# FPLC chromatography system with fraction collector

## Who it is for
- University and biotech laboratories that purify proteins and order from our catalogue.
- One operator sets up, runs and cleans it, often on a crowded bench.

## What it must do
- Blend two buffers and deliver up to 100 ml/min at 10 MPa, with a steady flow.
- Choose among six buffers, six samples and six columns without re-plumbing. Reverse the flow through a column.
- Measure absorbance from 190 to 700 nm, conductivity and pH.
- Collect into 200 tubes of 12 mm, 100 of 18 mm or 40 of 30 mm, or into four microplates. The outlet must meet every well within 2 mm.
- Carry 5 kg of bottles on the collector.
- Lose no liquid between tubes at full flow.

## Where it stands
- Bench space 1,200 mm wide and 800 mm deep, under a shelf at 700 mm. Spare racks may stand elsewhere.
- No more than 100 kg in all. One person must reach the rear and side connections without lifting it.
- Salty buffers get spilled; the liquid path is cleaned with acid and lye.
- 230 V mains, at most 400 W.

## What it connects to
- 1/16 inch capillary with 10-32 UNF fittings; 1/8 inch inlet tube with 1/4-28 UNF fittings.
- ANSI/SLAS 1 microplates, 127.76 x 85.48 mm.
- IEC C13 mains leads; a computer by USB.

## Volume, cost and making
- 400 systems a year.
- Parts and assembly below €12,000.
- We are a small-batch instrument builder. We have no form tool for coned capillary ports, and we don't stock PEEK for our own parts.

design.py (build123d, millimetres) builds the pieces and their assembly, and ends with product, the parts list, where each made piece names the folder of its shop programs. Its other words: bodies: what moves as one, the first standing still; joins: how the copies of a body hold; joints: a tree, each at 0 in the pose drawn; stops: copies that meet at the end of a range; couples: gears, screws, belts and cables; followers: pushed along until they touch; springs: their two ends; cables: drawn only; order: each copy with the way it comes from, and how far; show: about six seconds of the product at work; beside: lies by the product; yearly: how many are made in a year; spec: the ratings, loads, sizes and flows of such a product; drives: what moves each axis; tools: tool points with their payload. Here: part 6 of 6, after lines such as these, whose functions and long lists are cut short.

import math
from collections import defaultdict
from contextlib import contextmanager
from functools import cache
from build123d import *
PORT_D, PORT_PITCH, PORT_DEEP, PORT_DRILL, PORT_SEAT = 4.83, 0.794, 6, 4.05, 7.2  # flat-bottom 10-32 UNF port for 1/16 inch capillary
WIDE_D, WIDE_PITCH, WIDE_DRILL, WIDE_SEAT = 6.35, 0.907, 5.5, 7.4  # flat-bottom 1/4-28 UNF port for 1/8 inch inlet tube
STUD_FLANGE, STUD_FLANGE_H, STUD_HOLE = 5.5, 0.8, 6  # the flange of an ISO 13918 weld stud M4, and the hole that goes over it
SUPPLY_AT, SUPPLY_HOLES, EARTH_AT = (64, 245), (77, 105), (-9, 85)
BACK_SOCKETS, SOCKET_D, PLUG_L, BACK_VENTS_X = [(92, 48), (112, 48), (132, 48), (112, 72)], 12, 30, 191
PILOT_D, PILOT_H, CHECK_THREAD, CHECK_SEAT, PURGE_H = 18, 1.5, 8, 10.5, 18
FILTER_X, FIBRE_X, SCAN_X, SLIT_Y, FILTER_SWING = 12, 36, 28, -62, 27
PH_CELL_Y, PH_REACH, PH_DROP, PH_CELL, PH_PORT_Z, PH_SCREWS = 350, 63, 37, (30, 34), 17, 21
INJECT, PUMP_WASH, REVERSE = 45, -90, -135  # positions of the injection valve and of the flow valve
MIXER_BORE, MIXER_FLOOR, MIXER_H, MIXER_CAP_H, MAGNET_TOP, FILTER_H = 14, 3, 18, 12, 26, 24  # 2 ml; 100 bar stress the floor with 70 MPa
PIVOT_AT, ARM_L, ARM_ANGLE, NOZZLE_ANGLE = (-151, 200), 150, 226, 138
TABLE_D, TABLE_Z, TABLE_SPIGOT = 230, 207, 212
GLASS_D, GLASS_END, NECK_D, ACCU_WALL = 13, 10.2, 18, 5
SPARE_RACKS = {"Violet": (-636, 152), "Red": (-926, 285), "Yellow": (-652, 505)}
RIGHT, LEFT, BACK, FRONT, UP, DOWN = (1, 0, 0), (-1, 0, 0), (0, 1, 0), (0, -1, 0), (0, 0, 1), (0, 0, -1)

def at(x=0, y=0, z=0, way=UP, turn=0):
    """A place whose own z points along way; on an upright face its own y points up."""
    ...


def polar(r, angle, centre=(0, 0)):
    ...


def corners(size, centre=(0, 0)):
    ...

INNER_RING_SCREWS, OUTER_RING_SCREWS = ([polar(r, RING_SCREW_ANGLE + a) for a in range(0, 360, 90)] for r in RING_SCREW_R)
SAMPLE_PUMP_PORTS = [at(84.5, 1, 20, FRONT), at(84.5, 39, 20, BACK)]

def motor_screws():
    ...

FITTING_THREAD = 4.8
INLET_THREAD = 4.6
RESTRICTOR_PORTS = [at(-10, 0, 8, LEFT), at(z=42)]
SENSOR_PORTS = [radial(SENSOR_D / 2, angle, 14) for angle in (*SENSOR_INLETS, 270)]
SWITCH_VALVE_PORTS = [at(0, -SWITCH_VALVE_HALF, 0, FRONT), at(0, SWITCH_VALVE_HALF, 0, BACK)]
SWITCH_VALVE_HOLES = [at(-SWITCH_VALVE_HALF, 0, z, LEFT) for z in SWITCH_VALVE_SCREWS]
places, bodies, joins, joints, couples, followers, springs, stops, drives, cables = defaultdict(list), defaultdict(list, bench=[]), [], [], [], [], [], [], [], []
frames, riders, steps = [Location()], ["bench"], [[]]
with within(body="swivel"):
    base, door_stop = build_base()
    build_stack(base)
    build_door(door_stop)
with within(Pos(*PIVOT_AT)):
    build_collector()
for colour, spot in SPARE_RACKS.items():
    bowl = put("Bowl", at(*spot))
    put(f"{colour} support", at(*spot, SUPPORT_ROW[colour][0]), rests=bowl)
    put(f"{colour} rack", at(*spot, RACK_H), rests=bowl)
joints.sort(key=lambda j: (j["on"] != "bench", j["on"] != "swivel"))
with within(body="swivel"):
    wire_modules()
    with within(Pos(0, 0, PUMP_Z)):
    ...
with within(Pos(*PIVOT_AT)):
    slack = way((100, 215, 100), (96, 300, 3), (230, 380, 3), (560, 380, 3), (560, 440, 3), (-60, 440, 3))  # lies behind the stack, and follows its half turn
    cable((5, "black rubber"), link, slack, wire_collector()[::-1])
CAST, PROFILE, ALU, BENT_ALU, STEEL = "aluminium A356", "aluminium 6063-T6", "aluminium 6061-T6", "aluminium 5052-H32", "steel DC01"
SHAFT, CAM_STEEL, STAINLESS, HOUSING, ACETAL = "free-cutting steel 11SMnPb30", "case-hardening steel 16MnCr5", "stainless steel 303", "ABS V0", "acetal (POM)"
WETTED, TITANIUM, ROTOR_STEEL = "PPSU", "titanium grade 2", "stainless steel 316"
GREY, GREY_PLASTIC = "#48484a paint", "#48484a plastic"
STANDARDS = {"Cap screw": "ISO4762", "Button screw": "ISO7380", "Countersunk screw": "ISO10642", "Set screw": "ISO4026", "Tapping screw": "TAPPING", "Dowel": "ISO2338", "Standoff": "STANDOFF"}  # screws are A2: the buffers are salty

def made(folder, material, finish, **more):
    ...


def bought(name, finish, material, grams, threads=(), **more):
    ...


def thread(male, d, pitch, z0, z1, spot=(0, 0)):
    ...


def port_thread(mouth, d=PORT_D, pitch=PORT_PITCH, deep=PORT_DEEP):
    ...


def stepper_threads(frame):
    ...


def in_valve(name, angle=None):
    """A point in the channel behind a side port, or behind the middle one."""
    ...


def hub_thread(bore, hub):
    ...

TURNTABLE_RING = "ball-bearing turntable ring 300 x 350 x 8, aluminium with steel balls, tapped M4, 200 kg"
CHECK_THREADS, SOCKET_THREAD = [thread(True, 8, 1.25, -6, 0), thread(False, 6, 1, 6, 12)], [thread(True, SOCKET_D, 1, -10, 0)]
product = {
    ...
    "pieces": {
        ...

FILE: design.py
        "Sample pump plate": made("sample_pump_plate", STEEL, GREY),
        "Sample pump cover": made("sample_pump_cover", HOUSING, GREY_PLASTIC),
        "Mixer bracket": made("mixer_bracket", STEEL, GREY),
        "Valve plate": made("valve_plate", STEEL, GREY),
        "Valve cover": made("valve_cover", HOUSING, GREY_PLASTIC),
        "Valve body": made("valve_body", ALU, "aluminium"),
        "Mixer rotor": made("mixer_rotor", ALU, "aluminium"),
        "Mixer body": made("mixer_body", ALU, "aluminium"),
        "Mixer chamber": made("mixer_chamber", TITANIUM, "black paint"),
        "Mixer cap": made("mixer_cap", TITANIUM, "black paint"),
        "Valve axle": made("valve_axle", STAINLESS, "stainless steel"),
        "Selector rotor": made("selector_rotor", ROTOR_STEEL, "dark grey paint"),
        "Selector stator": made("selector_stator", WETTED, "#c9b48f plastic"),
        "Injection rotor": made("injection_rotor", ROTOR_STEEL, "dark grey paint"),
        "Injection stator": made("injection_stator", WETTED, "#c9b48f plastic"),
        "Flow rotor": made("flow_rotor", ROTOR_STEEL, "dark grey paint"),
        "Flow stator": made("flow_stator", WETTED, "#c9b48f plastic"),
        "Buffer rotor": made("buffer_rotor", ROTOR_STEEL, "dark grey paint"),
        "Buffer stator": made("buffer_stator", WETTED, "#c9b48f plastic"),
        "Valve strap": made("valve_strap", "stainless steel 304", "stainless steel"),
        "PH bracket": made("ph_bracket", STEEL, "black paint"),
        "PH cell": made("ph_cell", TITANIUM, "stainless steel", threads=[thread(False, 16, 1, 23.5, PH_CELL[1] - 1.15)]),
        "Rear panel": made("rear_panel", STEEL, "#a9abaa paint"),
        "Top pin": made("top_pin", STAINLESS, "stainless steel", threads=[thread(True, 6, 1, -12, -1.5)]),
        "Casing": made("casing", CAST, GREY),
        "Column": made("column", PROFILE, "aluminium"),
        "Pivot tube": made("pivot_tube", SHAFT, "steel"),
        "Arm plate": made("arm_plate", ALU, GREY),
        "Inner shaft": made("inner_shaft", SHAFT, "steel"),
        "Table shaft": made("table_shaft", SHAFT, "steel"),
        "Support arm": made("support_arm", CAST, GREY),
        "Funnel stalk": made("funnel_stalk", WETTED, "black plastic"),
        "Funnel": made("funnel", WETTED, "black plastic"),
        "Turntable": made("turntable", ALU, "#26282c paint"),
        "Motor plate": made("motor_plate", STEEL, "zinc steel"),
        "Casing floor": made("casing_floor", STEEL, "zinc steel"),
        "Safety bar": made("safety_bar", BENT_ALU, GREY),
        "Delivery arm": made("delivery_arm", CAST, GREY),
        "Accumulator neck": made("accumulator_neck", STAINLESS, "stainless steel", threads=[thread(True, NECK_D, 1, -2, 6)]),
        "Accumulator flange": made("accumulator_flange", ALU, "aluminium"),
        "Accumulator yoke": made("accumulator_yoke", "brass C360", "brass"),
        "Accumulator piston": made("accumulator_piston", WETTED, "#c9700f plastic"),
        "Accumulator cap": made("accumulator_cap", WETTED, "black plastic", threads=[thread(False, NECK_D, 1, 0, 7.5)]),
        "Arm cover": made("arm_cover", BENT_ALU, GREY),
        "Guide boss": made("guide_boss", ALU, "#26282c paint"),
        "Sensor holder": made("sensor_holder", ALU, "#26282c paint"),
        "Guide rod": made("guide_rod", STAINLESS, "stainless steel"),
        "Drop sensor": made("drop_sensor", "acrylic", "#7a4318 plastic"),
        "Guide spring": made("guide_spring", "stainless steel 304", "stainless steel"),
        "Column cap": made("column_cap", HOUSING, GREY_PLASTIC),
        "Bowl": made("bowl", "PP", "#a3a39d plastic"),
        "Blue rack": made("blue_rack", "PP", "#1c80dc plastic"),
        "Violet rack": made("violet_rack", "PP", "#5d2f8c plastic"),
        "Red rack": made("red_rack", "PP", "#a81f2b plastic"),
        "Yellow rack": made("yellow_rack", "PP", "#f2ad12 plastic"),
        "Violet support": made("violet_support", BENT_ALU, "aluminium"),
        "Red support": made("red_support", BENT_ALU, "aluminium"),
        "Yellow support": made("yellow_support", BENT_ALU, "aluminium"),
        "Mains switch": bought("mains rocker switch, 2-pole 250 V 16 A, snap-in with stepped barbs for panels of 0.8 to 5 mm", "black plastic", "PA6", 14),
        "Mains inlet": bought("mains inlet IEC C14 250 V 10 A with fuse T4A, screwed", "black plastic", "PA6", 17),
        "Mains outlets": bought("three-way mains outlet strip IEC 60320 F 250 V 10 A, bussed, screwed", "black plastic", "PA6", 42),
        "Outlet plug": bought("mains plug IEC C14 250 V 10 A, moulded on a jumper cord 3 x 0.75", "black plastic", "PVC", 20),
        "Swivel inner ring": bought(TURNTABLE_RING, "aluminium", "aluminium", 270, [thread(False, 4, 0.7, 1, 8, spot) for spot in INNER_RING_SCREWS]),
        "Swivel outer ring": bought(TURNTABLE_RING, "aluminium", "aluminium", 290, [thread(False, 4, 0.7, 0, 7, spot) for spot in OUTER_RING_SCREWS]),
        "Drag pad": bought("self-adhesive wool felt pad 25 x 4, pressed to 3", "#55565a felt", "felt", 0.7),
        "Grip pad": bought("self-adhesive non-slip rubber pad 50 x 1", "black rubber", "rubber", 2.4),
        "Earth tag": bought("toothed crimp ring terminal M4 for the earth wires", "brass", "brass", 1.5),
        "Earth stud": {"bought": "ISO7380 M4x10 A2"},
        "Weld stud": bought("capacitor-discharge weld stud ISO 13918 M4 x 8", "zinc steel", "steel", 0.9, [thread(True, 4, 0.7, STUD_FLANGE_H, 8)]),
        "Display": bought("backlit two-line character display 122 x 44, 5 V 0.08 A", "black", "FR4", 29),
        "Display glass": bought("backlit two-line character display 122 x 44, 5 V 0.08 A", "#8fae1c plastic", "glass", 30),
        "Encoder": bought("ring encoder 34 mm with a knurled ring and two push keys, 5 V", "black plastic", "PA6", 18),
        "Encoder ring": bought("ring encoder 34 mm with a knurled ring and two push keys, 5 V", "black plastic", "acetal", 3),
        "Power supply": bought("switching power supply 100-240 V to 24 V 108 W, 129 x 97 x 30, with finger-safe terminals", "aluminium", "aluminium", 340, [thread(False, 3, 0.5, 0, 3, spot) for spot in corners(SUPPLY_HOLES)]),
        "Gap pad": bought("self-adhesive insulating thermal gap pad 20 x 46, 3 W/mK, pressed from 2.5 to 2", "#8b9bb0 plastic", "silicone", 5.6),
        "Nut M4": {"bought": "ISO4032 M4"},
        "Cam roller": bought("greased needle track roller without inner ring 5 x 12 x 7, 2 kN", "steel", "bearing steel", 4.5),
        "Roller pin": bought("hardened dowel pin 5 m6 x 14, steel, ISO 8734", "steel", "steel", 2.1),
        "Bearing 6001 outer ring": {"bought": "BEARING 6001"},
        "Bearing 6001 inner ring": {"bought": "BEARING 6001"},
        "Pump motor": bought("hybrid stepper motor size 23, 56 x 76, 24 V 2.8 A, 1.9 N m", "black paint", "steel", 1050, stepper_threads(23)),
        "Pump motor shaft": bought("hybrid stepper motor size 23, 56 x 76, 24 V 2.8 A, 1.9 N m", "steel", "steel", 36),
        "Home sensor": bought("Hall switch 5 V with a screw lug", "black plastic", "PA6", 2),
        "Pulley 20": bought("toothed pulley HTD 3M, 20 teeth, 9 wide, bore 8", "aluminium", "aluminium 6061", 11, [hub_thread(8, 15)]),
        "Cam pulley": bought("toothed pulley HTD 3M, 60 teeth, 9 wide, bore 12 with a 4 mm keyway", "aluminium", "aluminium 6061", 85, [hub_thread(12, 24)]),
        "Parallel key": bought("parallel key DIN 6885 A 4 x 4 x 16", "steel", "steel", 1.9),
        "Rod bush": bought("wrapped PTFE-lined plain bush ISO 3547 16 x 18 x 25", "steel", "steel", 10),
        "Home magnet": {"bought": "MAGNET 5x2"},
        "Pump belt": bought("toothed belt HTD 3M, 9 wide, 330 long", "black rubber", "rubber", 7, flexible=True),
        "Plunger": bought("lapped zirconia plunger 8 x 40", "white", "ceramic", 12),
        "Spring seat": bought("stainless shim ring DIN 988 11 x 17 x 1", "stainless steel", "stainless steel", 1),
        "Rinse seal": {"bought": "ORING 10x1.5"},
        "Rinse valve": bought("miniature in-line duckbill check valve with two 2 mm spigots", "white plastic", "PP", 0.1),
        "Piston seal": bought("spring-energised UHMW-PE plunger seal 8 x 14 x 4, 25 MPa", "#e4e2da plastic", "UHMW-PE", 0.4),
        "Inlet check valve": bought("ruby ball inlet check valve in a titanium housing, flow from the M6 port to the M8 nose", "stainless steel", "titanium", 6, CHECK_THREADS),
        "Outlet check valve": bought("ruby ball outlet check valve in a titanium housing, flow from the M8 nose to the M6 port", "stainless steel", "titanium", 6, CHECK_THREADS),
        "Seat washer": bought("PEEK sealing washer 2 x 6.7 x 1", "#c9b48f plastic", "PEEK", 0.1),
        "Purge valve": bought("purge valve with knob, PEEK, M6 to 10-32 UNF flat-bottom", "black plastic", "PEEK", 8, [thread(True, 6, 1, -6, 0), port_thread(at(z=PURGE_H))]),
        "Relief valve": bought("spring-loaded relief valve, titanium with a PEEK nose, 10-32 UNF flat-bottom, opens at 15 MPa", "stainless steel", "titanium", 6, [thread(True, PORT_D, PORT_PITCH, -FITTING_THREAD, 2)]),
        "Inlet tee": bought("inlet manifold union for 1/8 inch tubing, M6", "#dcdcd8 plastic", "PTFE", 10, [thread(True, 6, 1, -6, 0)]),
        "Switch valve": bought("three-way solenoid isolation valve 24 V 4 W", "black plastic", "PEEK", 110,
                               [*[port_thread(hole, 3, 0.5, 7) for hole in SWITCH_VALVE_HOLES], *[port_thread(mouth, WIDE_D, WIDE_PITCH) for mouth in SWITCH_VALVE_PORTS]]),
        "Side grommet": bought("snap-in cable bush 9.5 for 3 mm", "black plastic", "PA6", 0.2),
        "Pressure sensor": bought("flow-through pressure transducer 0-25 MPa, 5 V, with five 10-32 UNF flat-bottom ports", "stainless steel", "titanium", 170, [thread(True, 12, 1.75, -12, 0), *map(port_thread, SENSOR_PORTS)]),
        "Thin nut M12": {"bought": "ISO4035 M12"},
        "Module inlet": bought("mains inlet IEC C14 250 V 10 A with fuse T2A, screwed", "black plastic", "PA6", 17),
        "Mains plug": bought("angled mains plug IEC C13 250 V 10 A, moulded on a jumper cord 3 x 0.75", "black plastic", "PVC", 22),
        "Signal socket": bought("keyed circular panel socket M12, 4 poles, 4 A", "chrome", "brass", 9, SOCKET_THREAD),
        "Signal plug": bought("keyed circular cable plug M12, 4 poles, 4 A", "black plastic", "PA6", 8),
        "Light guide socket": bought("optical fibre bulkhead coupler M12", "stainless steel", "stainless steel", 9, SOCKET_THREAD),
        "Light guide plug": bought("optical fibre connector with boot", "black plastic", "PA6", 5),
        "Electrode socket": bought("insulated BNC panel socket", "chrome", "brass", 8, SOCKET_THREAD),
        "Electrode plug": bought("BNC cable plug", "chrome", "brass", 12),
        "Socket nut": bought("panel nut M12 x 1", "chrome", "brass", 1.2, [thread(False, SOCKET_D, 1, 0, 2.5)]),
        "Lid seal": bought("self-adhesive closed-cell EPDM foam strip 6 x 4, 240 long", "black rubber", "foam", 0.8),
        "Low foot": {"bought": "FOOT 20x5.5"},
        "Fibre receptacle": bought("light-tight receptacle for a 2.4 mm fibre over a TO-5 photodiode", "black plastic", "PA6", 0.6),
        "Condenser": bought("fused silica condenser lens 12.6", "clear", "glass", 1),
        "Flash lamp": bought("xenon flash lamp module 24 V 10 W with a 5 V trigger input", "aluminium", "aluminium", 160),
        "Fibre socket": bought("fibre splitter with an M6 ferrule", "stainless steel", "stainless steel", 5, [thread(True, 6, 1, -9, 3)]),
        "Filter motor": bought("hybrid stepper motor size 11 with through holes, 28 x 32, 24 V 0.6 A, 0.06 N m", "black paint", "steel", 105),
        "Filter motor shaft": bought("hybrid stepper motor size 11 with through holes, 28 x 32, 24 V 0.6 A, 0.06 N m", "steel", "steel", 7),
        "Blocking filter": bought("long-pass glass filter 360 nm, 12.5", "#d8c76a plastic", "glass", 1),
        "Scan nut": bought("lead screw stepper motor size 11 with through holes, 24 V 0.6 A, Tr5 x 2 with nut", "brass", "brass", 6),
        "Scan motor": bought("lead screw stepper motor size 11 with through holes, 24 V 0.6 A, Tr5 x 2 with nut", "black paint", "steel", 105),
        "Scan screw": bought("lead screw stepper motor size 11 with through holes, 24 V 0.6 A, Tr5 x 2 with nut", "steel", "steel", 11),
        "Lever washer": bought("PTFE thrust washer 6 x 14 x 0.5", "white plastic", "PTFE", 0.1),
        "Grating": bought("aberration-corrected concave holographic grating 1200 lines/mm, radius 131, 24 x 24, for arms of 113 and 157 at 25 degrees, 190 to 700 nm", "chrome", "glass", 8),
        "Short anchor pin": bought("grooved pin with neck DIN 1469 3 x 16", "steel", "steel", 0.8),
        "Long anchor pin": bought("grooved pin with neck DIN 1469 3 x 25", "steel", "steel", 1),
        "Square nut": bought("square nut DIN 562 M3", "zinc steel", "steel", 0.3, [thread(False, 3, 0.5, -1.8, 0)]),
        "Tall foot": {"bought": "FOOT 20x10"},
        "Door magnet": {"bought": "MAGNET 8x3"},
        "Nut M3": {"bought": "ISO4032 M3"},
        "UV cell": bought("quartz flow-through cuvette, 2 mm path, in titanium", "stainless steel", "titanium", 16, [port_thread(at(z=20)), port_thread(at(way=DOWN))]),
        "Cell electrode": bought("titanium electrode M3 with a solder cup", "stainless steel", "titanium", 0.7, [thread(True, 3, 0.5, -8, 0)]),
        "Cell thermistor": bought("NTC thermistor 10k in an M3 screw probe", "stainless steel", "stainless steel", 0.7, [thread(True, 3, 0.5, -8, 0)]),
        "Fitting": bought("finger-tight flat-bottom fitting 10-32 UNF with a steel-ringed ferrule for 1/16 inch capillary, 25 MPa", "black plastic", "PEEK", 1, [thread(True, PORT_D, PORT_PITCH, -FITTING_THREAD, 2)]),
        "Inlet fitting": bought("finger-tight flat-bottom fitting 1/4-28 UNF with a ferrule for 1/8 inch tube", "black plastic", "PEEK", 1, [thread(True, WIDE_D, WIDE_PITCH, -INLET_THREAD, 2)]),
        "Door grommet": bought("snap-in cable bush 9.5 for 1.5 mm", "black plastic", "PA6", 0.2),
        "Door plug": bought("snap-in blanking plug 16", "black plastic", "PA6", 1),
        "Sample pump": bought("metering pump with motor, 24 V 0.5 A, 50 ml/min", "black plastic", "steel", 520, [*map(port_thread, SAMPLE_PUMP_PORTS)]),
        "Pilot lamp": bought("green LED indicator 3 mm with built-in resistor, 24 V 10 mA", "#6fd04a plastic", "epoxy", 0.3),
        "Mixer motor": bought("planetary gear motor 32 mm, 24 V 0.3 A, 600 rpm, 0.04 N m", "zinc steel", "steel", 220, [thread(False, 3, 0.5, -6, 0, spot) for spot in motor_screws()]),
        "Mixer motor shaft": bought("planetary gear motor 32 mm, 24 V 0.3 A, 600 rpm, 0.04 N m", "stainless steel", "stainless steel", 6),
        "Mixer magnet": {"bought": "MAGNET 6x3"},
        "Stir bar": bought("PTFE-coated magnetic stir bar 5 x 12, iron alloy core", "white plastic", "steel", 1.5),
        "Mixer seal": {"bought": "ORING 15x1.5"},
        "Washer M3": {"bought": "ISO7089 M3"},
        "Washer M4": {"bought": "ISO7089 M4"},
        "Line filter": bought("on-line filter 2 um, 25 MPa, 10-32 UNF flat-bottom", "black plastic", "PEEK", 6, [thread(True, PORT_D, PORT_PITCH, -FITTING_THREAD, 2), port_thread(at(z=FILTER_H))]),
        "Valve motor": bought("planetary gear motor 32 mm with encoder, 24 V 0.5 A, 30 rpm, 1.2 N m", "zinc steel", "steel", 220, [thread(False, 3, 0.5, -6, 0, spot) for spot in motor_screws()]),
        "Valve motor shaft": bought("planetary gear motor 32 mm with encoder, 24 V 0.5 A, 30 rpm, 1.2 N m", "stainless steel", "stainless steel", 6),
        "Valve sensor": bought("cylindrical Hall switch 4 x 10, 5 V", "black plastic", "PA6", 0.4),
        "Valve magnet": {"bought": "MAGNET 3x2"},
        "Stator washer": bought("small washer ISO 7092 M3 A2, 3.2 x 6 x 0.5", "stainless steel", "stainless steel", 0.1),
        "Thrust bearing": bought("stainless miniature thrust bearing SF10-18M", "stainless steel", "stainless steel", 5),
        "Disc springs": bought("stack of four stainless disc springs DIN 2093 A20, pressed from 6.2 to 5.1, 1150 N", "stainless steel", "stainless spring steel 301", 8),
        "PH seal": {"bought": "ORING 16x1.5"},
        "PH electrode": bought("glass pH electrode 12 mm with an M16 x 1 collar", "black plastic", "glass", 25, [thread(True, 16, 1, 25, 33)]),
        "Restrictor": bought("flow restrictor 0.2 MPa, 10-32 UNF flat-bottom, with an M3 stud", "black plastic", "PEEK", 8, [thread(True, 3, 0.5, -5, 0), *map(port_thread, RESTRICTOR_PORTS)]),
        "Panel grommet": bought("snap-in cable bush 9.5 for 2 mm", "black plastic", "PA6", 0.2),
        "Nut M6": {"bought": "ISO4032 M6"},
        "Casing grommet": bought("snap-in cable bush 9.5 for 5 mm, gripping a 5 mm cable", "black plastic", "PA6", 0.2),
        "Column grommet": bought("snap-in cable bush 14 for 7 mm", "black plastic", "PA6", 0.2),
        "Bearing 6004 outer ring": {"bought": "BEARING 6004"},
        "Bearing 6004 inner ring": {"bought": "BEARING 6004"},
        "Bearing 688 outer ring": {"bought": "BEARING 688"},
        "Bearing 688 inner ring": {"bought": "BEARING 688"},
        "Arm pulley": bought("toothed pulley HTD 3M, 30 teeth, 9 wide, bore 8", "aluminium", "aluminium 6061", 24, [hub_thread(8, 18)]),
        "Table pulley": bought("toothed pulley HTD 3M, 30 teeth, 9 wide, bore 12", "aluminium", "aluminium 6061", 21, [hub_thread(12, 20)]),
        "Arm belt": bought("toothed belt HTD 3M, 9 wide, 390 long", "black rubber", "rubber", 7, flexible=True),
        "Belt idler": bought("belt idler roller 16 x 12.5 on a post, M4", "aluminium", "aluminium", 11, [thread(False, 4, 0.7, 0, 8)]),
        "Hose nipple": bought("barbed nipple M6 for a 4 x 6 hose", "black plastic", "PP", 0.5, [thread(True, 6, 1, -5, 0)]),
        "Collector motor": bought("hybrid stepper motor size 17, 42 x 34, 24 V 1 A, 0.26 N m", "black paint", "steel", 220, stepper_threads(17)),
        "Collector motor shaft": bought("hybrid stepper motor size 17, 42 x 34, 24 V 1 A, 0.26 N m", "steel", "steel", 8),
        "Pulley 16": bought("toothed pulley HTD 3M, 16 teeth, 9 wide, bore 5", "aluminium", "aluminium 6061", 7, [hub_thread(5, 12)]),
        "Swing pulley": bought("toothed pulley HTD 3M, 80 teeth, 9 wide, bore 20", "aluminium", "aluminium 6061", 147, [hub_thread(20, 27)]),
        "Drive belt": bought("toothed belt HTD 3M, 9 wide, 420 long", "black rubber", "rubber", 7, flexible=True),
        "Inner pulley": bought("toothed pulley HTD 3M, 80 teeth, 9 wide, bore 8", "aluminium", "aluminium 6061", 155, [hub_thread(8, 18)]),
        "Casing foot": bought("screwed instrument foot 25 x 10 with a steel washer", "black rubber", "rubber", 6),
        "Diamond pin": bought("diamond locating pin 4 x 12, hardened, with a 4 m6 shank and a 3.97 head", "steel", "steel", 1),
        "Bar spacer": bought("distance sleeve 5.3 x 10 x 12", "aluminium", "aluminium", 2),
        "Linear stepper": bought("linear stepper actuator 22 mm, 24 V 0.2 A, 45 N, M3 rod", "zinc steel", "steel", 45),
        "Linear stepper rod": bought("linear stepper actuator 22 mm, 24 V 0.2 A, 45 N, M3 rod", "steel", "steel", 5, [thread(True, 3, 0.5, 36, 42), thread(True, 3, 0.5, -55, -45)]),
        "Accumulator cylinder": bought("precision-bore borosilicate glass tube 10 x 13, 67.2 long", "clear", "glass", 8),
        "Accumulator guide": bought("ground stainless shaft 4 h6 x 140 with chamfered ends", "blackened steel", "stainless steel", 14),
        "Accumulator seal": {"bought": "ORING 8.2x1"},
        "Accumulator gasket": bought("flat gasket 10.2 x 15 x 1", "black rubber", "rubber EPDM", 0.1),
        "Drop light": bought("infrared emitter 3 mm with built-in resistor, 5 V 15 mA", "clear", "epoxy", 0.1),
        "Drop receiver": bought("phototransistor 3 mm", "black plastic", "epoxy", 0.1),
        "Nozzle": bought("PEEK capillary 1/16 inch, 1 mm bore, 26 long", "#8f9296 plastic", "PEEK", 0.1),
        "E-clip": {"bought": "DIN6799 3.2"},
        "Thumb screw": bought("knurled thumb screw M4 x 16", "stainless steel", "stainless steel", 6, [thread(True, 4, 0.7, -16, 0)]),
        "Pillar M3x30": bought("male-female hexagon pillar M3 x 30", "zinc steel", "steel", 6, [thread(True, 3, 0.5, -6, 0), thread(False, 3, 0.5, 21, 30)]),
        "Pillar M4x50": bought("male-female hexagon pillar M4 x 50", "zinc steel", "steel", 16, [thread(True, 4, 0.7, -6, 0), thread(False, 4, 0.7, 41, 50)]),
        "Spacer M4x35": bought("female hexagon spacer M4 x 35", "zinc steel", "steel", 9, [thread(False, 4, 0.7, 0, 9), thread(False, 4, 0.7, 26, 35)]),
        "Spacer M4x55": bought("female hexagon spacer M4 x 55", "zinc steel", "steel", 14, [thread(False, 4, 0.7, 0, 9), thread(False, 4, 0.7, 46, 55)]),
        "Spacer M4x60": bought("female hexagon spacer M4 x 60", "zinc steel", "steel", 15, [thread(False, 4, 0.7, 0, 9), thread(False, 4, 0.7, 51, 60)]),
        **{piece: {"bought": f"{STANDARDS[kind]} {size}" + " A2" * kind.endswith("screw")} for piece in places for kind, _, size in [piece.rpartition(" ")] if kind in STANDARDS},
    },
    "bodies": dict(bodies),
    "joins": joins,
    "joints": joints,
    "stops": stops,
    "couples": couples,
    "followers": followers,
    "springs": springs,
    "drives": drives,
    "tools": [{"on": "Turntable-1", "at": [*polar(ARM_L, ARM_ANGLE, PIVOT_AT), TABLE_Z], "payload_kg": 5}],
    # Rails. Mains, 100-240 V: base inlet (fused), two-pole switch, a strip of three outlets in the base, and a jumper cord from each to one module's inlet (fused); the collector has a fused inlet and a two-pole switch of its own.
    # Earth: from the inlet to a stud on the base and on to the outlets; a stud on each powered module's floor, back and lid, and on the collector's floor and casing.
    # 24 V 4.5 A from each of four supplies, fused on its board; 5 V 1 A from the converter on each board, 5 V 0.1 A on each valve board.
    # Links (RS-485 and ground only, so that no two supplies meet): collector, pump, UV, pH. The UV drive board feeds the monitor board over it, the pH board the interface board, whose USB socket takes the computer.
    # Every link, bus, fibre and cell lead enters a module by a socket in its back.
    # Each stepper's current is set on its trimmer before the board goes in. The boards are common parts, so some sockets stay free.
    # Pump drive board: motors 1 and 2 (2.5 A a phase from drivers that bear 2.8, each with its own enable, so that an idle pump draws nothing) to the pump motors, valve outputs to the switch valves, inputs from two Hall switches and the pressure sensor.
    # UV drive board: motor 1 to the scan motor, motor 3 to the filter motor, input from the scan's Hall switch. The filter homes against its pin.
    # UV monitor board: 24 V 0.42 A and a 5 V trigger to the lamp in one three-core lead, each with an integrator and a 16-bit converter.
    # pH monitor board: conductivity cell (four ranges, to 999 mS/cm), its thermistor, and the electrode (two followers, 0.0003 pH a count). Each module's display and dial hang on its front panel plug.
    # Collector drive board: motor 1 to the accumulator, 2 to the swing, 3 to the table (1 A a phase); inputs from two Hall switches and the drop sensor.
    # Grey valve bus (24 V 1.5 A, RS-485) from the pump through the side box to each valve board, whose bridge (1 A) drives its gear motor or the sample pump; it reads the encoder and the valve's Hall switch. One valve turns at a time.
    # There is no stop button: the mains switches cut all drives of the stack and of the collector, and each drive board's processor can disable its drivers.
    "cables": cables,
    "order": steps[0],
    "beside": [f"{colour} {piece}-1" for colour in SPARE_RACKS for piece in ("rack", "support")] + ["Bowl-2", "Bowl-3", "Bowl-4"],
    "show": [
        {"move": {"door": 95, "pump dial": 180}, "seconds": 1},
        {"move": {"pump A cam": 360, "pump B cam": 360, "mixer": 720, "injection valve": INJECT, "outlet valve": 45, "scan": 12, "filter": FILTER_SWING, "swing": -40}, "seconds": 1.5},
        {"move": {"nozzle": -35, "accumulator": -25, "swing": -60, "table": 90}, "seconds": 1},
        {"move": {"accumulator": 15, "swing": -88, "table": 200, "pump A cam": 720, "pump B cam": 720}, "seconds": 1.5},
        {"move": {"nozzle": 0, "accumulator": 0, "swing": 0, "table": 360, "door": 0}, "seconds": 1.5},
    ],
    "spec": {"grams": 86000, "volts": 230, "watts": 400,
             "flows": [{"of": "water", "bar": 100, "in": in_valve("injection", 0), "out": in_valve("injection", 90), "open": {"injection valve": 0}, "shut": {"injection valve": PUMP_WASH}, "bore": 0.75},
                       {"of": "water", "bar": 100, "in": in_valve("flow"), "out": in_valve("flow", 135), "open": {"flow valve": 0}, "shut": {"flow valve": REVERSE}, "bore": 0.75},
                       {"of": "water", "bar": 1, "in": in_valve("buffer", 90), "out": in_valve("buffer"), "open": {"buffer valve": 0}, "shut": {"buffer valve": 45}, "bore": 1.2}]},
}
